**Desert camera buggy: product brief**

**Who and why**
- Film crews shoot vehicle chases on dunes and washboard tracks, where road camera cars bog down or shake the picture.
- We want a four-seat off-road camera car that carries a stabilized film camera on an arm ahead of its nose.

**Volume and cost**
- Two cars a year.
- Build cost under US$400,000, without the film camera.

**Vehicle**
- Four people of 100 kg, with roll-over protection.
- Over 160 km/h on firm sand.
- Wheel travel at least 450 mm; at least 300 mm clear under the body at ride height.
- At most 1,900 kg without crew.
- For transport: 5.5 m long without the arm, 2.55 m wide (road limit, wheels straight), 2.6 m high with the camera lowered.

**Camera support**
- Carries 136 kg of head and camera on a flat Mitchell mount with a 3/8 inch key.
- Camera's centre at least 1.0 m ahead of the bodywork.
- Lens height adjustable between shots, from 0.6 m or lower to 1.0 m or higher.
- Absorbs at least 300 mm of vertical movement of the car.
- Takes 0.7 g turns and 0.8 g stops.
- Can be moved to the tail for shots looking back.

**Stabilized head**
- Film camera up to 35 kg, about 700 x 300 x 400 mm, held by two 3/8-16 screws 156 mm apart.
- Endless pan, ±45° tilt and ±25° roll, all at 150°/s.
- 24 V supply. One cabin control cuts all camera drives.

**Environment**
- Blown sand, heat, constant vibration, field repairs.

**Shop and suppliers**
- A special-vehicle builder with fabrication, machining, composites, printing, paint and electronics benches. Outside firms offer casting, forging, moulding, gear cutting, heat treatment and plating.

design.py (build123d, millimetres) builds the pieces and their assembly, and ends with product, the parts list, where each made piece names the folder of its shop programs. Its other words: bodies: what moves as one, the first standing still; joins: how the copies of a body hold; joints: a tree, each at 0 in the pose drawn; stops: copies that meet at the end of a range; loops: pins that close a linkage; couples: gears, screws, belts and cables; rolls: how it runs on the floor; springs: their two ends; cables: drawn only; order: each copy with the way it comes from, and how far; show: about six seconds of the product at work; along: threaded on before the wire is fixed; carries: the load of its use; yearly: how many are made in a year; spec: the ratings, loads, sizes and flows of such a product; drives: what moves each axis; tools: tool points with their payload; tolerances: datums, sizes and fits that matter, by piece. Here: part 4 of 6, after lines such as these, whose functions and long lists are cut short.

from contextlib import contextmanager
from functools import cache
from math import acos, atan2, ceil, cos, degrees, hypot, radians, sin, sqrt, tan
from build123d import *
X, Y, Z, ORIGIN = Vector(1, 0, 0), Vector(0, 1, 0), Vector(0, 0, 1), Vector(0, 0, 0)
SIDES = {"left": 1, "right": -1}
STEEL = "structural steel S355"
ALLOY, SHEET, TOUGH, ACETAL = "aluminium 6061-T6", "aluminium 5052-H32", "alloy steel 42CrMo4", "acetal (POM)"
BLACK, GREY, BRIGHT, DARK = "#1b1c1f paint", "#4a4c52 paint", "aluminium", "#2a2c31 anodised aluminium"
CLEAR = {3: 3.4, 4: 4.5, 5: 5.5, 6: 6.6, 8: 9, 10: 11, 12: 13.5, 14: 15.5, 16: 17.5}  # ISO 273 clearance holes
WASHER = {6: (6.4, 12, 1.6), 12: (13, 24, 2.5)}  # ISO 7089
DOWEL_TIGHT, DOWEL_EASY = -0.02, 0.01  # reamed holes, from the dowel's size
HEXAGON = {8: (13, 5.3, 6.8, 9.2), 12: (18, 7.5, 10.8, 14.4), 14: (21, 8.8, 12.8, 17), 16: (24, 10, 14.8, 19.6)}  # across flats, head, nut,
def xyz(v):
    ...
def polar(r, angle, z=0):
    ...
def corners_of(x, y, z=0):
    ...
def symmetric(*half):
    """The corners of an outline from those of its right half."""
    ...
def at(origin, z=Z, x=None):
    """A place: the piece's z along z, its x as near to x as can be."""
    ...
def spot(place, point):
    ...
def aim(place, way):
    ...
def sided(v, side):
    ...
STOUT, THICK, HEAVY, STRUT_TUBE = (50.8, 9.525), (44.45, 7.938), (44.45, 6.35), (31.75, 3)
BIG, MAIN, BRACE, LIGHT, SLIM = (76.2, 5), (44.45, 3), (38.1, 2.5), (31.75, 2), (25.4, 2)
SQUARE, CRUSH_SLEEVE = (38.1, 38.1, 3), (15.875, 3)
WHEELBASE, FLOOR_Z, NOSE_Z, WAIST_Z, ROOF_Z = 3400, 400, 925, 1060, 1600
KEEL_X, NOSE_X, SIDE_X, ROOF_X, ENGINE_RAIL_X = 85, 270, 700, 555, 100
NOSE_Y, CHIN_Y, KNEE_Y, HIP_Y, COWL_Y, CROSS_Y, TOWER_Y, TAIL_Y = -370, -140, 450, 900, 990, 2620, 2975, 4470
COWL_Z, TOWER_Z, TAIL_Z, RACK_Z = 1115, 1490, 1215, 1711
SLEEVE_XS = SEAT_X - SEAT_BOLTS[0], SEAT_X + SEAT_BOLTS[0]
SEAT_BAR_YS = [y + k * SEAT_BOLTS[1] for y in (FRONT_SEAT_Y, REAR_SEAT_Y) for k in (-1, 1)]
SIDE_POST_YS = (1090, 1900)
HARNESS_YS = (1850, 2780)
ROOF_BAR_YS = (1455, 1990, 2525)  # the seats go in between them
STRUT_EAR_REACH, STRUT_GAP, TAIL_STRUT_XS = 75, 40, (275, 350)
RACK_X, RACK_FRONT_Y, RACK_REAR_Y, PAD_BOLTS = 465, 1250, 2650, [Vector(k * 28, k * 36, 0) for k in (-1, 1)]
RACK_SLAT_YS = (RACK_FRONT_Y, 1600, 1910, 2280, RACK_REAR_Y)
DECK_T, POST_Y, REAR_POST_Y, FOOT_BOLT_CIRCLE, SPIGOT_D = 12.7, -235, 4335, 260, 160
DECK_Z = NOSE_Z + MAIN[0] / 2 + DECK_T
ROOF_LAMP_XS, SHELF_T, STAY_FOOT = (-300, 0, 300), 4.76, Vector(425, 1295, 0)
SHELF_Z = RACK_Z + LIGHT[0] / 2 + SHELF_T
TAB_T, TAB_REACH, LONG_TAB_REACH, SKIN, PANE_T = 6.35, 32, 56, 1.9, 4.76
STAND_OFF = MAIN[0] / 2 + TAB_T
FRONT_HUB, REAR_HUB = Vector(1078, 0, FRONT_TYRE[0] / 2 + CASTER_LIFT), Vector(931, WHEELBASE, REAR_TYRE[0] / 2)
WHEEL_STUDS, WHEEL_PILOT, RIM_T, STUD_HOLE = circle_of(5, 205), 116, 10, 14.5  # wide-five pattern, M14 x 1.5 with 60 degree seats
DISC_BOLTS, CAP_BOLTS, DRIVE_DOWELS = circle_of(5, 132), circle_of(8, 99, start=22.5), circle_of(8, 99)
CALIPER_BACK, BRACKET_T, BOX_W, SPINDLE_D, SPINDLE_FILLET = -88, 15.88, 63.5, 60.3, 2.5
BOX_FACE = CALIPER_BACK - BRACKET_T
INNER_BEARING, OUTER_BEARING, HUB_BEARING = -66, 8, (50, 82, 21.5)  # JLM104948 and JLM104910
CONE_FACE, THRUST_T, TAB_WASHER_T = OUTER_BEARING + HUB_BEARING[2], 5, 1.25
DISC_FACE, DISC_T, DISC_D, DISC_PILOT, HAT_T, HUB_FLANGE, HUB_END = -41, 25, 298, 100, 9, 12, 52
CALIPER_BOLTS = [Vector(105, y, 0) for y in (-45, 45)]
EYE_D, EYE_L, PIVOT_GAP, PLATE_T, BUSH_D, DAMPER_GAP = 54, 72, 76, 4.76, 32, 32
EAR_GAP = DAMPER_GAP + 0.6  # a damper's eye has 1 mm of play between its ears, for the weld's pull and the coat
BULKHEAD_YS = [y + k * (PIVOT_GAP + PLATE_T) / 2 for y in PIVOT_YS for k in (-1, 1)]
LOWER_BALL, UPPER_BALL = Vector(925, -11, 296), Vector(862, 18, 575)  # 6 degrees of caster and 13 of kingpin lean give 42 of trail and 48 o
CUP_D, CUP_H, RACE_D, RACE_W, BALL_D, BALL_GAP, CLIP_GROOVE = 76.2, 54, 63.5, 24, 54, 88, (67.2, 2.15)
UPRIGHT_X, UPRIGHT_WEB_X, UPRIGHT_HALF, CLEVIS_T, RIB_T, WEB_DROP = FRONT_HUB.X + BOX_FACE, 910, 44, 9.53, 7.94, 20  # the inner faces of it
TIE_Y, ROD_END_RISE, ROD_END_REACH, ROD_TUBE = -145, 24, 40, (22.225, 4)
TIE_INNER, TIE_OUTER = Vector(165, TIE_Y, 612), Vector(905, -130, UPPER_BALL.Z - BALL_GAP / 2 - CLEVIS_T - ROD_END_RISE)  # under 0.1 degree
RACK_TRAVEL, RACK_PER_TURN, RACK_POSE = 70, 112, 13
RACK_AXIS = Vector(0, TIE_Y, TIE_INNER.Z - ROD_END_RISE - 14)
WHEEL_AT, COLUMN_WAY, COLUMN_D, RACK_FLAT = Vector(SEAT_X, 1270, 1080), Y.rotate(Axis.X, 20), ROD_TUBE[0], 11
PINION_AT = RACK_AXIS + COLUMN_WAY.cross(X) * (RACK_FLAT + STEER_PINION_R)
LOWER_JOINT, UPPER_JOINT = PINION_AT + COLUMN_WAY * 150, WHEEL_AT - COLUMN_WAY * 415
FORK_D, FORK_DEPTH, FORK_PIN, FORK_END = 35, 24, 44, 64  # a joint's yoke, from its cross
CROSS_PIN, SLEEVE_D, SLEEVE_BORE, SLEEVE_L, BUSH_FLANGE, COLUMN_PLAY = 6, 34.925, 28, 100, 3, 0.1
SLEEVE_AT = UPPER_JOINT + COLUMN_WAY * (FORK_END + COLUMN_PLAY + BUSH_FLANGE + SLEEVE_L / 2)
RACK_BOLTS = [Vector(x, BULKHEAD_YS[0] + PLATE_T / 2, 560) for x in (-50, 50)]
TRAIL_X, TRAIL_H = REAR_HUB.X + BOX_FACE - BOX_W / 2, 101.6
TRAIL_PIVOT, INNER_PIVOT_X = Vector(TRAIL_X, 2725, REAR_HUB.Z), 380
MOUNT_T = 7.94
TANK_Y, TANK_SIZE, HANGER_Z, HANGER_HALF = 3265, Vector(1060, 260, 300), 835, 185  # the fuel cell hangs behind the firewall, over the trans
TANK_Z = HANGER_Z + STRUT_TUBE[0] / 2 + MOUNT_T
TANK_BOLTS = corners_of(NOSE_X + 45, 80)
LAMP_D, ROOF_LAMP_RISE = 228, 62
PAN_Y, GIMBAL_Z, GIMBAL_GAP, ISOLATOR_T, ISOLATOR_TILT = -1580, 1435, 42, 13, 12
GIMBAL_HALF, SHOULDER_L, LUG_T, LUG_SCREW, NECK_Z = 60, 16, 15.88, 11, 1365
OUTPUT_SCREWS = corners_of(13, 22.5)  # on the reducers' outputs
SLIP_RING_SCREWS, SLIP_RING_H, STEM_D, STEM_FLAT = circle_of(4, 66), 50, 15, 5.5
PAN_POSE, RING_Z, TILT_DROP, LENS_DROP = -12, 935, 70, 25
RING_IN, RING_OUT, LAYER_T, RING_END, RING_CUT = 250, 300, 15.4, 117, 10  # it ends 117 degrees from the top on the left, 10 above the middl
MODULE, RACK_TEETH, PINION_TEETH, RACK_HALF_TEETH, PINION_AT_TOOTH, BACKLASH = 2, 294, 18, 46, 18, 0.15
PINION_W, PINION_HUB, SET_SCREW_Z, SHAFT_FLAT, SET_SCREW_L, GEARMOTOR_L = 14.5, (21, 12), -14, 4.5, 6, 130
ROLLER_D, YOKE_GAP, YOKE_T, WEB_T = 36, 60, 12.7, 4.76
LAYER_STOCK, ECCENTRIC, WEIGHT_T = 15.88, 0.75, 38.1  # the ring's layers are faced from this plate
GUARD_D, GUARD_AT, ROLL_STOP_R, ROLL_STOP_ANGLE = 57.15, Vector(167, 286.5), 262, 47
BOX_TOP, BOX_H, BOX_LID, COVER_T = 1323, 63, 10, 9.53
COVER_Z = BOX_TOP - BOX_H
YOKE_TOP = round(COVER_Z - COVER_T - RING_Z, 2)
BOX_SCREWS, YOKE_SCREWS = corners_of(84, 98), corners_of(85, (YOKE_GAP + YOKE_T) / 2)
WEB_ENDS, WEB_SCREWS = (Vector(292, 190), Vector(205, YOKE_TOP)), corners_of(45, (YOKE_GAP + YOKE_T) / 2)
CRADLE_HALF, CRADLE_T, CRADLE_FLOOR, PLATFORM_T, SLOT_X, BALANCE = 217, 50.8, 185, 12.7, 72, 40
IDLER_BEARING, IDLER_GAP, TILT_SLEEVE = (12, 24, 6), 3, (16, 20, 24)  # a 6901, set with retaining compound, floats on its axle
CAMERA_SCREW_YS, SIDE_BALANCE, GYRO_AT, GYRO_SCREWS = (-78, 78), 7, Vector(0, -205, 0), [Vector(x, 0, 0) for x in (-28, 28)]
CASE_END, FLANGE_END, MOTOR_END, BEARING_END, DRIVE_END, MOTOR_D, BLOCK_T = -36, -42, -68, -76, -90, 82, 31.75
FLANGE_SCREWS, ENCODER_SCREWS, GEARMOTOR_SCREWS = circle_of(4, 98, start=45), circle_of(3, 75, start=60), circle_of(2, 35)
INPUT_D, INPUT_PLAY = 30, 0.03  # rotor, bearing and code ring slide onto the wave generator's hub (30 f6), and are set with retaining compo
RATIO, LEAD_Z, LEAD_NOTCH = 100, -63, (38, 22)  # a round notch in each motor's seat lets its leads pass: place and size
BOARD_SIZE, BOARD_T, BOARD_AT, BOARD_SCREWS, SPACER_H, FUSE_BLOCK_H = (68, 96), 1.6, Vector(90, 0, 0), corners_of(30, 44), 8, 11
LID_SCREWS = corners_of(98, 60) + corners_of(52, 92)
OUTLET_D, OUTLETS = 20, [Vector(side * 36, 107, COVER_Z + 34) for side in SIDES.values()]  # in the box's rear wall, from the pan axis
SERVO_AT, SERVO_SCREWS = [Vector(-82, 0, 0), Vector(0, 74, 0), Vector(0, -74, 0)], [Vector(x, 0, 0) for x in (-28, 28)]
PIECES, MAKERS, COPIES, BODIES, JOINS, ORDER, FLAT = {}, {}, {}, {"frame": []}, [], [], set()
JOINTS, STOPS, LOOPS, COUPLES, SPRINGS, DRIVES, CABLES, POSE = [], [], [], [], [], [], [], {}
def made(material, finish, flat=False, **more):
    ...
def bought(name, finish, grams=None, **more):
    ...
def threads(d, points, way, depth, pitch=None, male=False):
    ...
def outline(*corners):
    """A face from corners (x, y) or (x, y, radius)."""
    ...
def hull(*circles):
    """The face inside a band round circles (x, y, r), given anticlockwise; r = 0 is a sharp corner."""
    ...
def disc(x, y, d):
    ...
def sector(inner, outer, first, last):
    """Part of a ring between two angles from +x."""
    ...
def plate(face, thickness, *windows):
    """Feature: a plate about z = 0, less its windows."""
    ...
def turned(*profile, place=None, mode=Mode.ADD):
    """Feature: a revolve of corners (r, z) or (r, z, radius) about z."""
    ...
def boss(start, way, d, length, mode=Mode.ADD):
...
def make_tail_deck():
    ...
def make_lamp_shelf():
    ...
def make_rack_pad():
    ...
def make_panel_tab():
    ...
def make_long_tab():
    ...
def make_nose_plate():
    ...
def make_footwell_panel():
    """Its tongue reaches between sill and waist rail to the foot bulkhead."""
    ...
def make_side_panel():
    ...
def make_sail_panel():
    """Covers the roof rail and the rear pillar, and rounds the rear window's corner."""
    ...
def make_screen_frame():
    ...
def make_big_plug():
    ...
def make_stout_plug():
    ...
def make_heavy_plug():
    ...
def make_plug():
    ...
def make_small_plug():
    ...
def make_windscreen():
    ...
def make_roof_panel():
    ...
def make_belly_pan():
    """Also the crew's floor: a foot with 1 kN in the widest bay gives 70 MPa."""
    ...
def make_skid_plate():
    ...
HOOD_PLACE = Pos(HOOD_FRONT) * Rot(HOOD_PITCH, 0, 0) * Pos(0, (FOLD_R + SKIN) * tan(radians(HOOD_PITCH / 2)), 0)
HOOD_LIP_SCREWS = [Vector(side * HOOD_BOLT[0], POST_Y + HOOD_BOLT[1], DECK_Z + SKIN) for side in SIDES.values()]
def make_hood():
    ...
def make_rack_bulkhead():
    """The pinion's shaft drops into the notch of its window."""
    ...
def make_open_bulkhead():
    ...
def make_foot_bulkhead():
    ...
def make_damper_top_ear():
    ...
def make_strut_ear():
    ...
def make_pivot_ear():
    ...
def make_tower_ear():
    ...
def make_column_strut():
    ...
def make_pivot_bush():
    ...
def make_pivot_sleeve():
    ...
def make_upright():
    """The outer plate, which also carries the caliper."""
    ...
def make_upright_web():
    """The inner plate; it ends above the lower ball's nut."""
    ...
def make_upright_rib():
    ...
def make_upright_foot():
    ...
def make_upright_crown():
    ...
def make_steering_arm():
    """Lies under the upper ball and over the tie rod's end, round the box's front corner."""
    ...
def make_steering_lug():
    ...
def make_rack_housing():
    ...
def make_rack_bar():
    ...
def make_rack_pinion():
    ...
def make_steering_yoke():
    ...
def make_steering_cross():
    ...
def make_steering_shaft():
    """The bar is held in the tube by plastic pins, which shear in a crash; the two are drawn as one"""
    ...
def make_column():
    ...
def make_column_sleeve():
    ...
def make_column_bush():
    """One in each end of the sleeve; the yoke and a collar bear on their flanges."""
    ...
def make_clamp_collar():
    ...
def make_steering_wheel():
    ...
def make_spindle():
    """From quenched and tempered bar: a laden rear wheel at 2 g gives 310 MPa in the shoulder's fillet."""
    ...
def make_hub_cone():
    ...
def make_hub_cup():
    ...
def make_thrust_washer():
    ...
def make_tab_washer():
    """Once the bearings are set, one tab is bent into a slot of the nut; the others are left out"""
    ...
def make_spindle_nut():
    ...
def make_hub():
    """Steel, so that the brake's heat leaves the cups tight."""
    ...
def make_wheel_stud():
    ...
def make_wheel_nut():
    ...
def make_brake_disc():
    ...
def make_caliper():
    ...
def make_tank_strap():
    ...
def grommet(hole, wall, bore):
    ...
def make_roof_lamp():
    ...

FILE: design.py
@bought("ball bearing 6001-2RS", "steel", 14)
def make_bearing_outer_ring():
    return ring(17.2, 28, 8)


@bought("low-head shoulder screw 12 x 16, M10", "blackened steel", 30, threads=threads(10, [Z * -SHOULDER_L], -Z, 14, male=True))
def make_shoulder_screw():
    with BuildPart() as part:
        turned((0, -SHOULDER_L - 14), (5, -SHOULDER_L - 14), (5, -SHOULDER_L), (6, -SHOULDER_L), (6, 0), (8.3, 0), (8.3, 6), (0, 6))
        extrude(hexagon(6, 6), 4, dir=-Z, mode=Mode.SUBTRACT)
    return part.part


# ---- The drive that pan and tilt share

REDUCER = "strain wave reducer size 20, 100:1, hollow shaft, with cross-roller bearing for 187 N m and lip seal"
MOTOR = "frameless slotless brushless motor 68 x 20, 24 V, 0.55 N m, 1.1 N m peak"
ENCODER = "absolute ring encoder, two tracks with a lead each, 19 bit, 5 V TTL, in its cover"


@bought(REDUCER, "blackened steel", 620, threads=threads(5, [p + Z * CASE_END for p in FLANGE_SCREWS], Z, 8))
def make_reducer_case():
    with BuildPart() as part:
        turned((34.1, -2), (44, -2), (44, -28), (55, -28), (55, CASE_END), (28, CASE_END), (28, -16.1), (34.1, -16.1), (34.1, -14.05), (38.1, -14.05), (38.1, -7.95), (34.1, -7.95))
        drill([p + Z * CASE_END for p in FLANGE_SCREWS], Z, 5, 8)
    return part.part


@bought(REDUCER, "steel", 420, threads=threads(6, OUTPUT_SCREWS, -Z, 12))
def make_reducer_output():
    with BuildPart() as part:
        turned((10, 0), (34, 0), (34, -8), (38, -8), (38, -14), (34, -14), (34, -16), (12, -16), (12, -86), (10, -86))
        drill(OUTPUT_SCREWS, -Z, 6, 12)
    return part.part


@bought(REDUCER, "steel", 260)
def make_wave_generator():
    hub = (INPUT_D - INPUT_PLAY) / 2
    with BuildPart() as part:
        turned((12.5, -16.1), (27.95, -16.1), (27.95, -32), (hub, -32), (hub, -80.7), (hub - 0.3, -81), (12.5, -81))
    return part.part


@bought(MOTOR, "copper", 260)
def make_stator():
    return ring(42, 67.94, 20)


@bought(MOTOR, "blackened steel", 90)
def make_rotor():
    return ring(INPUT_D, 41, 20)


@made(ALLOY, DARK)
def make_motor_housing():
    with BuildPart() as part:
        turned((22, CASE_END + 2), (27.97, CASE_END + 2), (27.97, CASE_END), (55, CASE_END), (55, FLANGE_END), (MOTOR_D / 2, FLANGE_END), (MOTOR_D / 2, MOTOR_END), (34.5, MOTOR_END), (34, MOTOR_END + 0.5), (34, FLANGE_END), (22, FLANGE_END))
        drill([p + Z * CASE_END for p in FLANGE_SCREWS], -Z, CLEAR[5], CASE_END - FLANGE_END)
        tap([p + Z * MOTOR_END for p in ENCODER_SCREWS], Z, 3, 9)
        drill(Vector(MOTOR_D / 2, 0, LEAD_Z), -X, 4.5, 8)  # for the motor's leads
    return part.part


@made(ALLOY, DARK)
def make_motor_cap():
    with BuildPart() as part:
        turned((19.5, MOTOR_END + 3), (33.97, MOTOR_END + 3), (33.97, MOTOR_END), (MOTOR_D / 2, MOTOR_END), (MOTOR_D / 2, BEARING_END), (21.5, BEARING_END), (20.99, BEARING_END + 0.5), (20.99, BEARING_END + 7), (19.5, BEARING_END + 7))
        drill([p + Z * MOTOR_END for p in ENCODER_SCREWS], -Z, CLEAR[3], MOTOR_END - BEARING_END)
    return part.part


@bought("ball bearing 6806-2RS", "steel", 10)
def make_motor_bearing_inner():
    return ring(INPUT_D, 34, 7)


@bought("ball bearing 6806-2RS", "steel", 16)
def make_motor_bearing_outer():
    return ring(34.1, 42, 7)


@bought(ENCODER, "black plastic", 70)
def make_encoder_head():
    with BuildPart() as part:
        turned((8, DRIVE_END), (MOTOR_D / 2, DRIVE_END), (MOTOR_D / 2, BEARING_END), (25, BEARING_END), (25, -87), (8, -87))
        drill([p + Z * BEARING_END for p in ENCODER_SCREWS], -Z, CLEAR[3], BEARING_END - DRIVE_END)
    return part.part


@bought(ENCODER, "steel", 15)
def make_motor_code_ring():
    return ring(INPUT_D, 48, 3)


@bought(ENCODER, "steel", 15)
def make_output_code_ring():
    return ring(24.04, 48, 3)


SLIP_RING = "flanged slip ring, 2 x 60 A, 6 signals, 3 coax, with a keyed plug on its stem"


@bought(SLIP_RING, "black plastic", 220)
def make_slip_ring_case():
    """Screwed onto the lower disc, inside the gimbal ring."""
    bore = STEM_D / 2 + 0.05
    with BuildPart() as part:
        turned((bore, -4), (10.95, -4), (10.95, 0), (38, 0), (38, 4), (27, 4), (27, SLIP_RING_H), (0, SLIP_RING_H), (0, 44), (20, 44), (20, 6), (bore, 6))
        drill(SLIP_RING_SCREWS, Z, CLEAR[4], 4)
    return part.part


@bought(SLIP_RING, "brass", 200)
def make_slip_ring_rotor():
    """Its stem reaches down through the pan drive into the fuse block, which turns it by a flat."""
    end = COVER_Z + 3 - GIMBAL_Z + GIMBAL_GAP
    with BuildPart() as part:
        turned((0, end), (STEM_D / 2 - 1, end), (STEM_D / 2, end + 1), (STEM_D / 2, 6.1), (19.9, 6.1), (19.9, 43.9), (0, 43.9))
        block((STEM_FLAT, -STEM_D, end), (STEM_D, STEM_D, end + FUSE_BLOCK_H), mode=Mode.SUBTRACT)
    return part.part

@bought("fuse block 24 V 60 A with keyed socket and self-resetting fuses of 3 x 20, 8 and 2 A", "black plastic", 70)
def make_fuse_block():
    with BuildPart() as part:
        block((-24, -24, 0), (24, 24, FUSE_BLOCK_H), 3)
        block((-32, -8, 0), (32, 8, 4), 3)
        extrude(Pos(0, 0, 2.5) * (disc(0, 0, STEM_D + 0.4) - outline((STEM_FLAT + 0.2, -9), (9, -9), (9, 9), (STEM_FLAT + 0.2, 9))), FUSE_BLOCK_H, dir=Z, mode=Mode.SUBTRACT)
        drill(SERVO_SCREWS, Z, CLEAR[3], 4)
    return part.part


# ---- Pan box and yoke


def box_outline():
    return outline(*symmetric((100, -110, 10), (140, -70, 10), (140, 70, 10), (100, 110, 10)))


@made(ALLOY, "#5b5e68 anodised aluminium")
def make_pan_box():
    """Drawn upside down. The board and the servo drives are changed through its four hatches, with the head hanging."""
    with BuildPart() as part:
        extrude(box_outline(), BOX_H, dir=Z)
        extrude(Pos(0, 0, BOX_LID) * outline(*symmetric((60, -104, 12), (134, -42, 12), (134, 42, 12), (60, 104, 12))), BOX_H, dir=Z, mode=Mode.SUBTRACT)
        drill(ORIGIN, Z, MOTOR_D + 0.2, BOX_LID)
        drill([X * (side * LEAD_NOTCH[0]) for side in SIDES.values()], Z, LEAD_NOTCH[1], BOX_LID)
        drill(FLANGE_SCREWS, Z, CLEAR[5], BOX_LID)
        hatches = outline((52, -49, 10), (126, -49, 10), (126, 49, 10), (52, 49, 10), (61, 0, 150)), outline(*symmetric((40, 60, 10), (40, 102, 10)))
        extrude([Rot(0, 0, turn) * hatch for hatch in hatches for turn in (0, 180)], BOX_LID, dir=Z, mode=Mode.SUBTRACT)
        tap(LID_SCREWS, Z, 4, 7.5)
        tap([p + Z * BOX_H for p in BOX_SCREWS], -Z, 6, 16)
        drill([Vector(p.X, -p.Y - 3, BOX_TOP - p.Z) for p in OUTLETS], Y, OUTLET_D, 7)
    return part.part


LID_HALF = [p for p in LID_SCREWS if p.X > p.Y]


@made(SHEET, "#5b5e68 anodised aluminium", flat=True)
def make_box_lid():
    """One of two that meet along a diagonal, round the pan drive's flange."""
    with BuildPart() as part:
        other_half = outline((-119.5, -140), (120.5, 140), (-200, 140), (-200, -140))
        plate(box_outline(), SKIN, other_half, disc(0, 0, 111), *[disc(p.X, p.Y, CLEAR[4]) for p in LID_HALF])
    return part.part


@bought("rubber grommet 20 x 15", "black rubber", material="rubber EPDM")
def make_box_grommet():
    return grommet(OUTLET_D, 6, 15)


@made(ALLOY, "#5b5e68 anodised aluminium", flat=True)
def make_box_cover():
    with BuildPart() as part:
        plate(box_outline(), COVER_T, *[disc(p.X, p.Y, CLEAR[6]) for p in BOX_SCREWS + YOKE_SCREWS])
        drill([p - Z * (COVER_T / 2) for p in [BOARD_AT + q for q in BOARD_SCREWS] + [a + q for a in [*SERVO_AT, ORIGIN] for q in SERVO_SCREWS]], Z, 3, COVER_T)
    return part.part


@made("FR4", "green plastic")
def make_controller_board():
    with BuildPart() as part:
        with BuildSketch():
            RectangleRounded(*BOARD_SIZE, 3)
            with Locations(*BOARD_SCREWS):
                Circle(1.6, mode=Mode.SUBTRACT)
        extrude(amount=BOARD_T)
    return part.part


@bought("spacer 3.2 x 6 x 8", "brass", 1)
def make_board_spacer():
    return ring(3.2, 6, SPACER_H)


@bought("two-axis servo drive module 24 V, 2 x 10 A, 20 A peak, CAN, with encoder inputs, brake outputs and plugs", "#23508c anodised aluminium", 90)
def make_servo_drive():
    with BuildPart() as part:
        block((-32, -23, 0), (32, 23, 4), 3)
        block((-23, -23, 3), (23, 23, 18))
        block((-18, -20, 17), (18, -10, 27))
        drill(SERVO_SCREWS, Z, CLEAR[3], 4)
    return part.part


def yoke_plate(*more):
    with BuildPart() as part:
        edge = outline(*symmetric((50, 208, 20), (66, 272, 25), (175, 240, 200), (262, 148, 18), (*tuple(WEB_ENDS[0])[:2], 18), (*tuple(WEB_ENDS[1])[:2], 10)))
        plate(edge, YOKE_T, *[disc(p.X, p.Y, 8.2) for p in ROLLER_STUDS], *more)
        tap([Vector(side * YOKE_SCREWS[0].X, YOKE_TOP) for side in SIDES.values()], -Y, 6, 12)
        for web in WEB_PLACES:
            tap([spot(web, X * (k * WEB_SCREWS[0].X)) for k in (-1, 1)], aim(web, -Z), 4, 9)
    return part.part


@made(ALLOY, "#44474f anodised aluminium", flat=True)
def make_front_yoke():
    wing = (100, 276, 7), (182, 250, 60), (238, 194, 7), (260, 212, 7), (198, 301, 7), (100, 301, 7)
    pockets = [outline(*[(side * x, y, r) for x, y, r in wing]) for side in SIDES.values()] + [outline(*symmetric((38, 250, 7), (56, 301, 7)))]
    with BuildPart() as part:
        add(yoke_plate())
        extrude([Pos(0, 0, YOKE_T / 2) * pocket for pocket in pockets], 3, dir=-Z, mode=Mode.SUBTRACT)
    return part.part


GEARMOTOR_AT = [Pos(p) * Rot(0, 0, side * 40) for p, side in zip(PINIONS, SIDES.values())]


@made(ALLOY, "#44474f anodised aluminium", flat=True)
def make_rear_yoke():
    guards = [disc(side * GUARD_AT.X, GUARD_AT.Y, CLEAR[6]) for side in SIDES.values()]
    return yoke_plate(*guards, *[disc(p.X, p.Y, 22.1) for p in PINIONS], *[disc(*tuple(spot(place, p))[:2], CLEAR[4]) for place in GEARMOTOR_AT for p in GEARMOTOR_SCREWS])


@made(ALLOY, BRIGHT, flat=True)
def make_yoke_web():
    half = YOKE_GAP / 2 + YOKE_T
    with BuildPart() as part:
        ovals = [hull((x - 6, 0, 13), (x + 6, 0, 13)) for x in (-26, 26)]
        plate(outline(*symmetric((60, -half, 6), (60, half, 6))), WEB_T, *ovals, *[disc(p.X, p.Y, CLEAR[4]) for p in WEB_SCREWS])
    return part.part


@made(ACETAL, "black plastic")
def make_pinion_guard():
    """Fills the gap between ring, yoke and pan box, so that no finger reaches a pinion."""
    with BuildPart() as part:
        boss(ORIGIN, Z, GUARD_D, YOKE_GAP - 1)
        tap(ORIGIN, Z, 6, 16)
    return part.part


ROLLER_UNIT = "flanged track roller 36 x 46 with polyamide tyre, on sealed ball bearings, with eccentric axle"


@bought(ROLLER_UNIT, "steel", 190)
def make_roller():
    r, gap = ROLLER_D / 2, 1.5 * LAYER_T + 0.08
    with BuildPart() as part:
        turned((7.05, -28), (r + 6, -28), (r + 6, -gap), (r, -gap), (r, gap), (r + 6, gap), (r + 6, 28), (7.05, 28))
    return part.part


@bought(ROLLER_UNIT, "steel", 70, threads=threads(8, [Vector(ECCENTRIC, 0, YOKE_GAP / 2 + 25)], -Z, 16, male=True) + threads(8, [Vector(ECCENTRIC, 0, -YOKE_GAP / 2)], Z, 16))
def make_roller_axle():
    """Turned by a key in its stud, and locked by the nut: the inner two set the pinions' mesh, the outer two take up the ring's play."""
    half = YOKE_GAP / 2
    with BuildPart() as part:
        turned((0, -half), (10, -half), (10, -28.05), (7, -28.05), (7, 28.05), (10, 28.05), (10, half), (0, half))
        drill(Vector(ECCENTRIC, 0, -half), Z, 8, 16)
        boss(Vector(ECCENTRIC, 0, half), Z, 8, 25)
        extrude(Pos(ECCENTRIC, 0, 0) * hexagon(4, half + 25), 4, dir=-Z, mode=Mode.SUBTRACT)
    return part.part


GEARMOTOR = "brushless servo gearmotor 42 mm, 24 V 150 W, planetary 10:1, with encoder and power-off brake"


@bought(GEARMOTOR, "blackened steel", 760, threads=threads(4, GEARMOTOR_SCREWS, -Z, 8))
def make_gearmotor():
    with BuildPart() as part:
        turned((0, -GEARMOTOR_L), (19, -GEARMOTOR_L), (21, 4 - GEARMOTOR_L), (21, 0), (11, 0), (11, 2), (5.05, 2), (5.05, -10), (8.05, -10), (8.05, -20), (0, -20))
        drill(GEARMOTOR_SCREWS, -Z, 4, 8)
    return part.part


@bought(GEARMOTOR, "steel", 50)
def make_gearmotor_shaft():
    end = YOKE_T + YOKE_GAP / 2 + PINION_W / 2
    with BuildPart() as part:
        turned((0, -19.95), (8, -19.95), (8, -10.05), (4.99, -10.05), (4.99, end), (0, end))
        block((SHAFT_FLAT, -5, YOKE_T + 5), (6, 5, end), mode=Mode.SUBTRACT)
    return part.part


def tooth_edges(teeth, numbers):
    """The involute outline over the teeth of these numbers, root to root; tooth 0 lies on +x."""
    pitch_r = MODULE * teeth / 2
    base, root, tip = pitch_r * cos(radians(20)), pitch_r - 1.25 * MODULE, pitch_r + MODULE
    involute = lambda r: degrees(tan(acos(base / r)) - acos(base / r))
    half = lambda r: 90 / teeth - degrees(BACKLASH / 2 / pitch_r) + involute(pitch_r) - involute(max(r, base))
    start, edges = max(base, root), []
    for k in numbers:
        middle = 360 * k / teeth
        for way in (-1, 1):
            flank = [polar(r, middle + way * half(r)) for r in (start, (start + tip) / 2, tip)]
            edges.append(Edge.make_three_point_arc(*flank) if teeth < 100 else Edge.make_line(flank[0], flank[2]))
            if start > root:
                edges.append(Edge.make_line(polar(root, middle + way * half(root)), flank[0]))
        edges.append(Edge.make_line(polar(tip, middle - half(tip)), polar(tip, middle + half(tip))))
        edges.append(Edge.make_line(polar(root, middle + half(root)), polar(root, middle + 360 / teeth - half(root))))
    return edges


def pinion_blank():
    r, half, hub_r, hub_end = MODULE * (PINION_TEETH / 2 + 1), PINION_W / 2, PINION_HUB[0] / 2, -PINION_W / 2 - PINION_HUB[1]
    with BuildPart() as part:
        turned((5, hub_end), (hub_r, hub_end), (hub_r, -half), (r, -half), (r, half), (5, half))
        drill(Vector(hub_r, 0, SET_SCREW_Z), -X, 4, hub_r - 3)
    return part.part


@made(TOUGH, "blackened steel")
def make_pinion():
    with BuildPart() as part:
        add(pinion_blank())
        extrude(Face(Wire(tooth_edges(PINION_TEETH, range(PINION_TEETH)))), 2 * PINION_W, dir=Z, both=True, mode=Mode.INTERSECT)
    return part.part


@bought(f"ISO4026 M4x{SET_SCREW_L}", "blackened steel")
def make_set_screw():
    with BuildPart() as part:
        turned((0, -SET_SCREW_L), (1.5, -SET_SCREW_L), (2, 0.5 - SET_SCREW_L), (2, 0), (0, 0))
        extrude(hexagon(2), 2.3, dir=-Z, mode=Mode.SUBTRACT)
    return part.part


def rack_blank(thickness=LAYER_T):
    """Drawn about +x."""
    half = (RACK_HALF_TEETH + 0.5) * 360 / RACK_TEETH
    with BuildPart() as part:
        plate(sector(268, MODULE * (RACK_TEETH / 2 + 1), -half, half), thickness, *[disc(p.Y, -p.X, CLEAR[6]) for p in RACK_SCREWS], *[disc(p.Y, -p.X, 6 + DOWEL_EASY) for p in RACK_DOWELS])
    return part.part


@made("steel C45", "#9a8460 zinc steel")
def make_roll_rack():
    teeth = Wire(tooth_edges(RACK_TEETH, range(-RACK_HALF_TEETH - 1, RACK_HALF_TEETH + 2)))
    with BuildPart() as part:
        add(rack_blank())
        extrude(Face(Wire([*teeth.edges(), Edge.make_line(teeth @ 0, ORIGIN), Edge.make_line(ORIGIN, teeth @ 1)])), LAYER_T, dir=Z, both=True, mode=Mode.INTERSECT)
    return part.part


def track(hole, dowel_fit, *more):
    with BuildPart() as part:
        cut_end = outline((-RING_OUT - 10, -50), (-RING_IN + 20, -50), (-RING_IN + 20, RING_CUT), (-RING_OUT - 10, RING_CUT))
        plate(sector(RING_IN, RING_OUT, 90 - RING_END, 180), LAYER_T, cut_end, *[disc(p.X, p.Y, hole) for p in RACK_SCREWS + BLOCK_SCREWS + IDLER_SCREWS], *more)
        drill([p - Z * (LAYER_T / 2) for p in RING_DOWELS], Z, 6 + dowel_fit, LAYER_T)
    return part.part


@made(ALLOY, "#b4b8c8 anodised aluminium", flat=True)
def make_front_track():
    return track(CLEAR[6], DOWEL_EASY, *[disc(p.X, p.Y, 10) for p in ROLL_STOPS])


@made(ALLOY, "#b4b8c8 anodised aluminium", flat=True)
def make_rear_track():
    return track(6, DOWEL_TIGHT, *[disc(p.X, p.Y, 6) for p in WEIGHT_SCREWS])


@made(STEEL, "zinc steel", flat=True)
def make_counterweight():
    """Balances the tilt drive about the roll axis."""
    with BuildPart() as part:
        plate(sector(RING_IN + 2, RING_OUT - 2, 90 - RING_END, -3), WEIGHT_T, *[disc(p.X, p.Y, CLEAR[6]) for p in WEIGHT_SCREWS])
    return part.part


@made(ALLOY, DARK, flat=True)
def make_tilt_block():
    """Carries the tilt drive; its tongue lies between the tracks."""
    tongue, top = LAYER_T / 2, TILT_DROP + RING_CUT + 61
    with BuildPart() as part:
        edge = outline(*symmetric((56, -56, 42), (56, 56, 42), (tongue, 56, 6), (tongue, top, 2)))
        plate(edge, BLOCK_T, disc(0, 0, MOTOR_D + 0.2), disc(LEAD_NOTCH[0], 0, LEAD_NOTCH[1]), *[disc(p.X, p.Y, CLEAR[5]) for p in FLANGE_SCREWS])
        drill([Vector(-tongue, p.Y + TILT_DROP) for p in BLOCK_SCREWS], X, CLEAR[6], LAYER_T)
        drill([Vector(-tongue, p.Y + TILT_DROP) for p in BLOCK_DOWELS], X, 6 + DOWEL_EASY, LAYER_T)
    return part.part


@made(ALLOY, BRIGHT, flat=True)
def make_idler_block():
    nose = CRADLE_HALF + IDLER_GAP
    with BuildPart() as part:
        edge = outline((252, 8, 3), (296, 8, 3), (296, -50, 100), (266, -132, 3), (228, -112, 3), (236, -TILT_DROP - 13, 6), (nose, -TILT_DROP - 13, 2), (nose, -TILT_DROP + 13, 2), (246, -TILT_DROP + 13, 6))
        plate(edge, LAYER_T, *[disc(p.X, p.Y, CLEAR[6]) for p in IDLER_SCREWS], *[disc(p.X, p.Y, 6 + DOWEL_EASY) for p in IDLER_DOWELS])
        tap(Vector(nose, -TILT_DROP), X, 10, 17)
    return part.part


@made(ALLOY, "#33302f anodised aluminium", flat=True)
def make_cradle():
    inside = CRADLE_HALF - LUG_T
    with BuildPart() as part:
        half = (95, -CRADLE_FLOOR, 20), (inside, -105, 110), (inside, 36, 3), (CRADLE_HALF, 36, 3), (CRADLE_HALF, -220, 190)
        plate(outline(*symmetric(*half)), CRADLE_T)
        drill([Vector(-CRADLE_HALF, p.Y, p.X) for p in OUTPUT_SCREWS], X, CLEAR[6], LUG_T)
        drill(X * -CRADLE_HALF, X, TILT_SLEEVE[1] + DOWEL_TIGHT, LUG_T)
        drill(X * CRADLE_HALF, -X, IDLER_BEARING[1], LUG_T)
        tap([Vector(side * SLOT_X, -CRADLE_FLOOR) for side in SIDES.values()], -Y, 8, 20)
        tap([GYRO_AT + p - Z * (CRADLE_T / 2) for p in GYRO_SCREWS], Z, 4, 10)
    return part.part


@bought("hollow dowel 16 x 20 x 24", "steel", 21)
def make_tilt_sleeve():
    """Centres the cradle in the reducer's bore; the camera's leads pass through it."""
    with BuildPart() as part:
        add(ring(*TILT_SLEEVE))
        chamfer(part.edges().filter_by(GeomType.CIRCLE), 0.5)
    return part.part


@bought("ball bearing 6901-2RS", "steel", 4)
def make_idler_inner_ring():
    return ring(IDLER_BEARING[0], 17.1, IDLER_BEARING[2])


@bought("ball bearing 6901-2RS", "steel", 7)
def make_idler_outer_ring():
    return ring(17.2, IDLER_BEARING[1] - 0.025, IDLER_BEARING[2])


@bought("three-axis gyro and accelerometer unit, 5 V, RS-485", "#b59b45 anodised aluminium", 120)
def make_gyro_unit():
    with BuildPart() as part:
        block((-34, -14, 0), (34, 14, 4), 3)
        block((-22, -14, 3), (22, 14, 30), 3)
        drill(GYRO_SCREWS, Z, CLEAR[4], 4)
    return part.part


@made(ALLOY, "#4a4c52 anodised aluminium", flat=True)
def make_platform():
    """Slides in its slots to balance the camera fore and aft; the cross slots, for 3/8-16 screws, balance it sideways. It is short enough to swing through the ring."""
    with BuildPart() as part:
        slots = [hull((side * SLOT_X, -BALANCE, 4.05), (side * SLOT_X, BALANCE, 4.05)) for side in SIDES.values()]
        slots += [hull((-SIDE_BALANCE, y, 5), (SIDE_BALANCE, y, 5)) for y in CAMERA_SCREW_YS]
        windows = [hull((p.X, p.Y - 25, 12), (p.X, p.Y + 25, 12)) for p in corners_of(22, 140)]
        edge = outline(*symmetric((50, -195, 10), (86, -70, 30), (86, 70, 30), (50, 195, 10)))
        plate(edge, PLATFORM_T, *slots, *windows)
    return part.part


@bought("camera screw 3/8-16 x 7/8", "steel", 18, threads=threads(9.525, [ORIGIN], -Z, 22, 1.5875, True))
def make_camera_screw():
    with BuildPart() as part:
        turned((0, -22), (9.525 / 2, -22), (9.525 / 2, 0), (9, 0), (9, 5), (0, 5))
        extrude(hexagon(5.5, 5), 3, dir=-Z, mode=Mode.SUBTRACT)
    return part.part


# ---- The payload, drawn about the tilt axis with the lens toward -y

CAMERA_SET = "35 mm film camera with magazine, lens, lens motor, 19 mm rods and matte box"
CAMERA_BASE = PLATFORM_T - CRADLE_FLOOR
ON_LENS = at(Z * -LENS_DROP, -Y)


@bought(CAMERA_SET, "#17181b paint", 10500, threads=threads(9.525, [Vector(0, y, CAMERA_BASE) for y in CAMERA_SCREW_YS], Z, 12, 1.5875))
def make_camera():
    with BuildPart() as part:
        block((-58, -95, CAMERA_BASE), (58, 115, -118), 6)
        block((-46, 100, CAMERA_BASE), (46, 320, CAMERA_BASE + 12), 8)  # dovetail plate
        boss([Vector(x, 150, -145) for x in (-52, 52)], -Y, 19, 420)
        block((-88, -95, -120), (88, 130, 70), 22, Axis.Y)
        block((-55, -85, 65), (60, 50, 130), 14, Axis.Y)  # viewfinder block
        boss(Vector(55, -30, 100), X, 62, 75)
        boss(Vector(108, -50, 100), Y, 46, 170)  # eyepiece
        block((-42, 5, 125), (38, 105, 225), 18, Axis.Y)  # video tap
        boss(Vector(0, 10, 178), -Y, 58, 45)
        block((-112, -60, -90), (-85, 90, 20), 8, Axis.X)
        boss(Vector(85, 45, -50), X, 110, 14)
        boss(Vector(88, -190, -85), Y, 44, 100)  # lens motor
        block((45, -135, -150), (95, -110, -80))
        drill([Vector(0, y, CAMERA_BASE) for y in CAMERA_SCREW_YS], Z, 9.525, 12)
    return part.part


@bought(CAMERA_SET, "#5f7fae paint", 5200)
def make_magazine():
    with BuildPart() as part:
        extrude(Plane.YZ * hull((130, -95, 0), (268, -8, 98), (215, 70, 80), (130, 70, 0)), 42, dir=X, both=True)
        boss(Vector(-48, 268, -8), X, 120, 96)
    return part.part


@bought(CAMERA_SET, "blackened steel", 2600)
def make_lens():
    with BuildPart() as part:
        turned((0, 95), (45, 95), (45, 115), (56, 115), (56, 135), (52, 135), (52, 165), (57, 165), (57, 222), (50, 222), (48, 208), (0, 216), place=ON_LENS)
    return part.part


@bought(CAMERA_SET, "#2c2d38 plastic", 1500)
def make_matte_box():
    with BuildPart() as part:
        add(ON_LENS * Solid.make_box(200, 190, 45, Plane((-100, -95, 205))))
        for sizes, mode in ((((196, 186, 250), (300, 235, 325)), Mode.ADD), (((170, 150, 250), (292, 227, 325)), Mode.SUBTRACT)):
            add(Solid.make_loft([ON_LENS * Pos(0, 0, z) * outline(*symmetric((w / 2, -h / 2, 8), (w / 2, h / 2, 8))).outer_wire() for w, h, z in sizes]), mode=mode)
        add(ON_LENS * Solid.make_box(150, 130, 25, Plane((-75, -65, 226))), mode=Mode.SUBTRACT)
        drill(spot(ON_LENS, Z * 200), -Y, 114, 30)
    return part.part


@bought(CAMERA_SET, "red plastic", 40)
def make_rod_knob():
    with BuildPart() as part:
        turned((9.5, 0), (16, 0, 3), (16, 26, 6), (0, 26), (0, 20), (9.5, 20), place=at((52, -250, -145), -Y))
    return part.part


# ==================== Where each copy goes, in the order of assembly ====================

WELDED = {}  # (tube, side): its copy


def weld(tube, makers, way, travel, to=(), shift=ORIGIN, sides=(1, -1)):
    """Welds a tube in on each side; to: the tubes on the same side, or the copies, that it is welded to."""
    names = []
    for side in sides:
        maker = makers[side < 0] if isinstance(makers, tuple) else makers
        others = [other if isinstance(other, str) else WELDED.get((other, side)) or WELDED[other, 1] for other in to]
        WELDED[tube, side] = fit(maker, Pos(shift) * tube.place, way, travel, side=side, weld=others)
        names.append(WELDED[tube, side])
    return names


def on_both(tube):
    return [WELDED[tube, side] for side in SIDES.values()]


def weld_frame():
    """TIG-welded on a table, from the floor up."""
    one = (1,)
    weld(CROSS, make_cross_member, Z, 100, sides=one)
    weld(KEEL, make_keel, -Y, 100, [CROSS])
    seat_bars = [weld(SEAT_BAR, make_seat_bar, X, 100, [KEEL], Y * (y - SEAT_BAR.points[0].Y)) for y in SEAT_BAR_YS]
    for k, side in enumerate(SIDES.values()):
        for y, pair in zip(SEAT_BAR_YS, seat_bars):
            sleeves = fasten(make_crush_sleeve, [Vector(x, y, FLOOR_Z - SQUARE[1] / 2) for x in SLEEVE_XS], Z, side=side, travel=45)
            JOINS.extend([sleeve, pair[k], "weld"] for sleeve in sleeves)
        weld(SILL, make_sill, X, 200, [KEEL, CROSS, *[pair[k] for pair in seat_bars]], sides=(side,))
    posts = [weld(SIDE_POST, make_side_post, Z, 100, [SILL], Y * (y - SIDE_POST_YS[0])) for y in SIDE_POST_YS]
    posts += [weld(FRONT_DIAGONAL, make_front_diagonal, Z, 100, [SILL]), weld(REAR_DIAGONAL, make_rear_diagonal, Z, 100, [SILL])]
    posts += [weld(BACK_STAY, make_back_stay, Z, 100, [CROSS])]
    bulkheads = [fit(maker, Plane.XZ.location * Pos(0, 0, -y), Z, 100, weld=on_both(KEEL)) for maker, y in zip((make_rack_bulkhead, make_open_bulkhead, make_open_bulkhead, make_foot_bulkhead), BULKHEAD_YS)]
    with group("waist", Z, 100):
        weld(WAIST, make_left_waist_rail, X, 100, [*bulkheads, *[pair[0] for pair in posts]], sides=one)
        bars = weld(COWL, make_cowl_bar, -X, 100, [WAIST], sides=one)
        for y in HARNESS_YS:
            bars += weld(HARNESS_BAR, make_harness_bar, -X, 100, [WAIST], Y * (y - HARNESS_YS[0]), one)
        weld(WAIST, make_right_waist_rail, X, 100, [*bulkheads, *bars, *[pair[1] for pair in posts]], sides=(-1,))
    with group("nose", -Y, 100):
        weld(CHIN, make_chin_bar, Z, 100, on_both(KEEL), sides=one)
        weld(NOSE_TUBE, make_nose_tube, (0, -1, 2), 100, [CHIN])
        weld(NOSE_BAR, make_nose_bar, (0, -1, 2), 100, on_both(NOSE_TUBE) + on_both(WAIST), sides=one)
    with group("cage", Z, 100):
        weld(HOOP, make_cage_hoop, X, 100, [WAIST], sides=one)
        roof_bars = weld(HEADER, make_header, -X, 100, [HOOP], sides=one)
        for y in ROOF_BAR_YS:
            roof_bars += weld(ROOF_BAR, make_roof_bar, -X, 100, [HOOP], Y * (y - ROOF_BAR_YS[-1]), one)
        weld(HOOP, make_cage_hoop, X, 100, [WAIST, *roof_bars], sides=(-1,))
        weld(PILLAR, make_pillar, PILLAR.points[0] - PILLAR.points[1], 100, [HOOP, WAIST])
    weld(TOWER_POST, make_tower_post, Z, 100, [WAIST])
    weld(TOWER_STAY, make_tower_stay, Y, 100, [ROOF_BAR])
    weld(TOWER_BAR, make_tower_bar, X, 1700, on_both(TOWER_POST) + on_both(TOWER_STAY), sides=one)
    weld(TAIL_RAIL, make_tail_rail, (0, 2, -1), 100, [TOWER_BAR])
    weld(ENGINE_RAIL, make_engine_rail, Y, 100, [CROSS])
    weld(TAIL_BRACE, (make_left_tail_brace, make_right_tail_brace), X, 100, [ENGINE_RAIL])
    weld(TAIL_WING, make_tail_wing, X, 100, [TAIL_RAIL])
    weld(TAIL_BAR, make_tail_bar, X, 1420, [name for tube in (TAIL_RAIL, ENGINE_RAIL, TAIL_WING, TAIL_BRACE) for name in on_both(tube)], sides=one)
    hangers = weld(TANK_HANGER, make_tank_hanger, -Z, 60, [TAIL_RAIL])
    for k in (-1, 1):
        fit(make_tank_strap, Pos(0, TANK_Y + k * TANK_BOLTS[0].Y, TANK_Z - MOUNT_T / 2), travel=30, weld=hangers)
    for k, pad in enumerate(PADS):
        fit(make_rack_pad, pad * Pos(0, 0, ROOF_Z + STAND_OFF - TAB_T / 2), weld=roof_bars[1 + k % len(ROOF_BAR_YS)])
    fit(make_nose_deck, Pos(0, POST_Y, DECK_Z - DECK_T / 2), weld=[WELDED[NOSE_BAR, 1], *on_both(WAIST)])
    fit(make_tail_deck, Pos(0, REAR_POST_Y, TAIL_Z - NOSE_Z + DECK_Z - DECK_T / 2) * Rot(0, 0, 180), weld=[WELDED[TAIL_BAR, 1], *on_both(TAIL_RAIL)])
    for panel in (NOSE_PLATE, FOOTWELL, SIDE, SAIL, SCREEN, ROOF, BELLY, SKID, FIREWALL, UPPER_FIREWALL, DASH, RADIATOR, HOOD):
        for side in (1, -1) if panel in (FOOTWELL, SIDE, SAIL) else one:
            names = []
            for tube, point, way in panel.tabs:
                names.append(lay(make_long_tab if panel is UPPER_FIREWALL else make_panel_tab, at(point + panel.normal * (STAND_OFF - TAB_T / 2), panel.normal, way), side=side))
                JOINS.append([names[-1], WELDED.get((tube, -1 if side * point.X < 0 else 1)) or WELDED[tube, 1], "weld"])
            step(names, panel.normal, 20, side=side)


def fit_panel(maker, panel, way=None, travel=40, sides=(1,)):
    for side in sides:
        fit(maker, panel.place, way or panel.normal, travel, side=side)
        fasten(button(6, 2 * ceil((panel.thickness + 6) / 2)), panel.screws, panel.normal, side=side)


def fit_panels():
    for side in SIDES.values():
        for tube in (CROSS, CHIN, NOSE_BAR, TOWER_BAR, TAIL_BAR, WAIST):
            way = tube.points[-1] - tube.points[-2]
            plug = {BIG: make_big_plug, STOUT: make_stout_plug, HEAVY: make_heavy_plug, MAIN: make_plug}[tube.size]
            fit(plug, at(tube.points[-1], way), way, 20, side=side, press=WELDED.get((tube, side)) or WELDED[tube, 1])
    fit_panel(make_belly_pan, BELLY)
    fit_panel(make_skid_plate, SKID)
    fit_panel(make_nose_plate, NOSE_PLATE)
    fit_panel(make_footwell_panel, FOOTWELL, X, 150, sides=SIDES.values())
    fit_panel(make_side_panel, SIDE, [X * 3, X * 3 - Y * 300], sides=SIDES.values())
    fit_panel(make_sail_panel, SAIL, sides=SIDES.values())
    fit_panel(make_roof_panel, ROOF)
    fit(make_screen_frame, SCREEN.place, SCREEN.normal, 40)
    fit(make_windscreen, SCREEN.place * Pos(0, 0, (SKIN + PANE_T) / 2), SCREEN.normal, 40)
    fasten(washer(6), [p + SCREEN.normal * PANE_T for p in SCREEN.screws], SCREEN.normal)
    fasten(button(6, 16), [p + SCREEN.normal * (PANE_T + WASHER[6][2]) for p in SCREEN.screws], SCREEN.normal)
    fit(make_hood, HOOD_PLACE, [Z * 4, Vector(0, -4, 60)])
    fasten(button(6, 8), HOOD.screws, HOOD.normal)
    fasten(button(6, 12), HOOD_LIP_SCREWS, Z)

def fit_rack():
    """The roof rack is welded on the bench, takes its lamps, and is bolted through the roof."""
    with group("roof rack", Z, 100):
        weld(RACK_RAIL, make_rack_rail, X, 100, sides=(1,))
        slats = [weld(RACK_SLAT, make_rack_slat, -X, 100, [RACK_RAIL], Y * (y - RACK_FRONT_Y), (1,))[0] for y in RACK_SLAT_YS]
        weld(RACK_RAIL, make_rack_rail, X, 100, slats, sides=(-1,))
        feet = [weld(RACK_FOOT, make_rack_foot, -Z, 100, [RACK_RAIL], Y * (y - ROOF_BAR_YS[0]), (side,))[0] for side in SIDES.values() for y in ROOF_BAR_YS]
        for pad, foot in zip(PADS, feet):
            fit(make_rack_pad, pad * Pos(0, 0, PAD_Z - TAB_T / 2), -Z, weld=foot)
        fit(make_lamp_shelf, Pos(0, RACK_FRONT_Y, SHELF_Z - SHELF_T / 2), weld=slats[:2])
        for side in SIDES.values():
            for end, way in zip(RACK_RAIL.points, (-Y, Y)):
                fit(make_small_plug, at(end, way), way, 20, side=side, press=WELDED[RACK_RAIL, side])
        for x in ROOF_LAMP_XS:
            fit(make_roof_lamp, at((x, RACK_FRONT_Y + 15, SHELF_Z + ROOF_LAMP_RISE), -Y))
            fasten(screw(8, 16), [Vector(x, RACK_FRONT_Y + 40, SHELF_Z - SHELF_T)], -Z, travel=50)
    points = [spot(pad, p) for pad in PADS for p in PAD_BOLTS]
    fasten(bolt(8, 25), [p + Z * PAD_Z for p in points], Z, singly=True)
    fasten(nut(8), [p + Z * (ROOF_Z + STAND_OFF - TAB_T) for p in points], -Z, singly=True, travel=160)


def steer_pose():
    """Where the rack, uprights and tie rods stand with the wheels turned."""
    POSE["rack"] = Pos(RACK_POSE, 0, 0)
    for name, side in SIDES.items():
        low, top, inner, outer = (sided(p, side) for p in (LOWER_BALL, UPPER_BALL, TIE_INNER, TIE_OUTER))
        moved = inner + X * RACK_POSE
        angle = solve(lambda a: (swung(outer, low, top - low, a) - moved).length - TIE_LENGTH, -30, 30)
        kingpin = at(low, top - low)
        POSE[f"{name} upright"] = POSE[f"{name} front wheel"] = kingpin * Rot(0, 0, angle) * kingpin.inverse()
        POSE[f"{name} tie rod"] = at(moved, swung(outer, low, top - low, angle) - moved, Z) * at(inner, outer - inner, Z).inverse()


def ears(maker, centre, axis, toward, gap, to, body="frame", side=1, way=None, thickness=PLATE_T):
    """Two plates, one each side of an eye."""
    places = [at(centre + axis * (k * (gap + thickness) / 2), axis, toward) for k in (-1, 1)]
    names = [lay(maker, place, body, side) for place in places]
    step(names, way or toward, 60, body, side)
    JOINS.extend([name, to, "weld"] for name in names)


def pin(centre, way, gap, d, body="frame", side=1, thickness=PLATE_T, nut_path=None):
    """A bolt and lock nut through two plates; the head lies toward way."""
    length = 5 * ceil((gap + 2 * thickness + HEXAGON[d][3]) / 5)
    fasten(bolt(d, length), [centre + way * (gap / 2 + thickness)], way, body, side)
    fit(nut(d), at(centre - way * (gap / 2 + thickness), -way), nut_path or -way, nut(d).travel, body, side)


def bush(eye, centre, axis, body, side):
    names = fit_unit([(make_pivot_bush, at(centre - axis * (EYE_L / 2 - 2), axis), body), (make_pivot_sleeve, at(centre, axis), "frame")], axis, 80, side)
    JOINS.append([names[0], eye, "press"])


def weld_mounts():
    for side in SIDES.values():
        for damper in (FRONT_COIL, FRONT_BYPASS):
            ears(make_damper_top_ear, Vector(NOSE_X, damper.top.Y, NOSE_Z), Y, X, EAR_GAP, WELDED[WAIST, side], side=side)
        for x in (TRAIL_X, INNER_PIVOT_X):
            ears(make_pivot_ear, Vector(x, CROSS_Y, FLOOR_Z), X, Vector(0, TRAIL_PIVOT.Y - CROSS_Y, TRAIL_PIVOT.Z - FLOOR_Z), PIVOT_GAP, WELDED[CROSS, 1], side=side)
        ears(make_tower_ear, Vector(TRAIL_X, TOWER_Y, TOWER_Z), X, Y, EAR_GAP, WELDED[TOWER_BAR, 1], side=side, way=-Z)
        for maker, root, way, tube in zip((make_strut_ear, make_damper_top_ear), TAIL_STRUT_ROOTS, (TAIL_WAY, -TAIL_WAY), (CROSS, TAIL_BAR)):
            ears(maker, root, X, way, STRUT_GAP, WELDED[tube, 1], side=side, way=way if tube is CROSS else [way * 110, way * 110 + X * 600])
    weld(COLUMN_STRUT, make_column_strut, -Z, 60, [COWL], sides=(1,))
    WELDED["sleeve"] = fit(make_column_sleeve, at(SLEEVE_AT - COLUMN_WAY * (SLEEVE_L / 2), COLUMN_WAY), -Z, 40, weld=WELDED[COLUMN_STRUT, 1])


def fit_tail_strut(name, side):
    """It is threaded in from the tail, and lifted between its ears."""
    under = TAIL_WAY.cross(X) * 60
    with group(f"{name} tail strut", [under + X * x + TAIL_WAY * back for x, back in ((0, 0), (15, 0), (15, 500), (60, 500), (60, 2100))], 0, side=side):
        strut = fit(make_tail_strut, TAIL_STRUT.place, side=side)
        for end, way in zip(TAIL_STRUT_ENDS, (-TAIL_WAY, TAIL_WAY)):
            fit(make_strut_eye, at(end, X), way, 40, side=side, weld=strut)
    pin(TAIL_STRUT_ENDS[0], -X, STRUT_GAP, 12, side=side)
    pin(TAIL_STRUT_ENDS[1], X, STRUT_GAP, 12, side=side, nut_path=[X * -17, Vector(-17, 0, -50), Vector(-17, 200, -50)])


def fit_steering_and_cabin():
    """Shaft and column go in before the seats, the wheel after them."""
    across = X.rotate(Axis(ORIGIN, COLUMN_WAY), 360 * RACK_POSE / RACK_PER_TURN)  # the pins of the two yokes
    upward = SHAFT_WAY.cross(across).normalized()  # those of the shaft
    parts = (make_rack_housing, Pos(RACK_AXIS), "frame"), (make_rack_bar, Pos(RACK_AXIS), "rack"), (make_rack_pinion, at(PINION_AT, COLUMN_WAY, across), "steering pinion")
    housing, bar, pinion = fit_unit(parts, [Vector(0, -3, 0), Vector(0, -3, 180), Vector(0, -100, 180), Vector(0, -100, 230), Vector(600, -100, 230)], 0)
    fasten(screw(10, 20), RACK_BOLTS, Y)
    bushes = [at(SLEEVE_AT + way * (SLEEVE_L / 2), way) for way in (-COLUMN_WAY, COLUMN_WAY)]
    for place in bushes:
        fit(make_column_bush, place, aim(place, Z), 30, press=WELDED["sleeve"])
    parts = [(make_steering_yoke, at(LOWER_JOINT, -COLUMN_WAY, across), "steering pinion"), (make_steering_yoke, at(UPPER_JOINT, COLUMN_WAY, across), "column")]
    parts += [(make_steering_cross, at(point, across.cross(upward), across), body) for point, body in ((LOWER_JOINT, "lower cross"), (UPPER_JOINT, "upper cross"))]
    swing, off = 7, COLUMN_WAY * (FORK_END - FORK_DEPTH + 1)  # it is pushed onto the pinion from under the sleeve, and swung up
    path = [off + SHAFT_WAY.rotate(Axis(ORIGIN, COLUMN_WAY), swing) * back + Vector(-9, 0, 12) * k for back, k in ((0, 0), (235, 0), (270, 1), (450, 1))]
    fit_unit([*parts, (make_steering_shaft, at(LOWER_JOINT, SHAFT_WAY, upward), "steering shaft")], path, 0)
    ORDER[-1]["turn"] = {"at": xyz(PINION_AT), "axis": xyz(COLUMN_WAY), "angle": swing}
    window = [COLUMN_WAY * 560, COLUMN_WAY * 560 + X * 600]
    column = fit(make_column, at(COLUMN.points[0], COLUMN_WAY, across), window, 0, "column")
    fit(make_clamp_collar, bushes[1] * Pos(0, 0, BUSH_FLANGE + COLUMN_PLAY), window, 0, "column", clamp=column)
    fit_cabin()
    fit(make_steering_wheel, at(WHEEL_AT, COLUMN_WAY, across), [COLUMN_WAY * 50, Vector(15, 250, 240), Vector(900, 250, 240)], 0, "column")
    for point, length, body, shaft in (
        (LOWER_JOINT - COLUMN_WAY * FORK_PIN, FORK_D, "steering pinion", pinion), (UPPER_JOINT + COLUMN_WAY * FORK_PIN, FORK_D, "column", column), (WHEEL_AT - COLUMN_WAY * 20, 32, "column", column),
    ):
        fit(spring_pin(CROSS_PIN, length), at(point, across), across, length + 2, body, press=shaft)
    lock = [(k * RACK_TRAVEL - RACK_POSE) * 360 / RACK_PER_TURN for k in (-1, 1)]
    joint("steering", "hinge", "frame", "column", SLEEVE_AT, COLUMN_WAY, range=lock, holds_by="hand")
    joint("upper cross", "hinge", "column", "upper cross", UPPER_JOINT, across)
    joint("steering shaft", "hinge", "upper cross", "steering shaft", UPPER_JOINT, upward)
    joint("lower cross", "hinge", "steering shaft", "lower cross", LOWER_JOINT, upward)
    joint("steering pinion", "hinge", "frame", "steering pinion", PINION_AT, COLUMN_WAY)
    for k in (-1, 1):
        loop("lower cross", "steering pinion", LOWER_JOINT + across * (k * 14), across)
    joint("rack", "slide", "frame", "rack", RACK_AXIS, X, range=[k * RACK_TRAVEL - RACK_POSE for k in (-1, 1)])
    COUPLES.append({"follows": "rack", "drive": "steering pinion", "ratio": RACK_PER_TURN / 360, "between": [bar, pinion], "unit": True})
    STOPS.extend({"joint": "steering", "at": angle, "between": [bar, housing]} for angle in lock)


def fit_damper(damper, name, makers, arm, way, head, side, seat=None, ear_t=PLATE_T):
    """Hangs a damper from its top eye, and pins its foot to the arm."""
    parts = [(makers[0], damper.body_at, name), (makers[1], damper.rod_at, f"{name} rod")]
    names = fit_unit(parts + ([(makers[2], damper.body_at * Pos(0, 0, seat), name)] if seat else []), way, 120, side)
    pin(damper.top, head, EAR_GAP, 12, side=side)
    pin(damper.foot, head, EAR_GAP, 12, arm, side, ear_t)
    joint(f"{name} eye", "hinge", "frame", name, damper.top, damper.axis, side)
    joint(f"{name} stroke", "slide", name, f"{name} rod", damper.foot, damper.foot - damper.top, side, range=[damper.short - damper.length, damper.long - damper.length])
    loop(f"{name} rod", arm, damper.foot, damper.axis, side)
    if seat:  # the spring stands on the rod's seat, and reaches the arm only through the rod's eye
        SPRINGS.append({"copy": names[2], "from": [name, xyz(sided(spot(damper.body_at, Z * seat), side))], "to": [arm, xyz(sided(damper.foot, side))]})
    return names


def weld_upright(end, body, side):
    def put(maker, place, way, *to):
        return fit(maker, place, way, 30, body, side, weld=to)

    def lug(maker, centre, gap, up, way, *to):
        return put(maker, Pos(centre + Z * (up * (gap + CLEVIS_T) / 2)), way, *to)

    outer = put(make_upright, end * Pos(0, 0, BOX_FACE + BRACKET_T / 2), X)
    feet = [lug(make_upright_foot, LOWER_BALL, BALL_GAP, up, -X, outer) for up in (-1, 1)]
    ribs = [put(make_upright_rib, at((UPRIGHT_X, k * (UPRIGHT_HALF - RIB_T / 2), FRONT_HUB.Z), -Y), Y * k, outer, feet[1]) for k in (-1, 1)]
    web = put(make_upright_web, end * Pos(0, 0, UPRIGHT_WEB_X + BRACKET_T / 2 - FRONT_HUB.X), -X, *ribs)
    lug(make_steering_lug, TIE_OUTER, 2 * ROD_END_RISE, -1, -Y, web, ribs[0])
    lug(make_steering_arm, UPPER_BALL, BALL_GAP, -1, -X - Y, web, ribs[0])
    lug(make_upright_crown, UPPER_BALL, BALL_GAP, 1, Z, web)
    fit(make_spindle, end, X, 100, body, side, weld=[outer, web])


def fit_hub(end, carrier, wheel, side):
    """Bearings, hub, disc and caliper on a spindle."""
    with group(f"{wheel} hub", X, 150, wheel, side):
        hub = fit(make_hub, end, X, 100, wheel, side)
        for place, way in ((end * Pos(0, 0, INNER_BEARING), -X), (end * at(Z * (OUTER_BEARING + HUB_BEARING[2]), -Z), X)):
            _, cup = fit_unit([(make_hub_cone, place, carrier), (make_hub_cup, place, wheel)], way, 50, side)
            JOINS.append([cup, hub, "press"])
        studs = [lay(make_wheel_stud, end * Pos(p), wheel, side) for p in WHEEL_STUDS]
        step(studs, -X, 50, wheel, side)
        JOINS.extend([stud, hub, "press"] for stud in studs)
        fit(make_brake_disc, end, -X, 60, wheel, side)
        fasten(screw(10, 20), [p - Z * (HUB_FLANGE + HAT_T) for p in DISC_BOLTS], -Z, wheel, side, end)
    for maker, z in ((make_thrust_washer, 0), (make_tab_washer, THRUST_T), (make_spindle_nut, THRUST_T + TAB_WASHER_T)):
        fit(maker, end * Pos(0, 0, CONE_FACE + z), X, 40, carrier, side)
    fit(make_caliper, end, aim(end, X), 70, carrier, side)
    fasten(screw(10, 30), [p + Z * BOX_FACE for p in CALIPER_BOLTS], -Z, carrier, side, end)
    joint(wheel, "hinge", carrier, wheel, end.position, X, side)
    JOINTS[-1]["axis"] = xyz(posed(wheel, X, True))
    return hub


def fit_wheel(end, lid, rim_maker, tyre_maker, wheel, side):
    fit(lid, end, X, 40, wheel, side)
    fasten(screw(8, 25), [p + Z * (HUB_END + 10) for p in CAP_BOLTS], Z, wheel, side, end)
    fit_unit([(rim_maker, end, wheel), (tyre_maker, end, wheel)], X, 250, side)
    fasten(make_wheel_nut, WHEEL_STUDS, Z, wheel, side, end, travel=35)
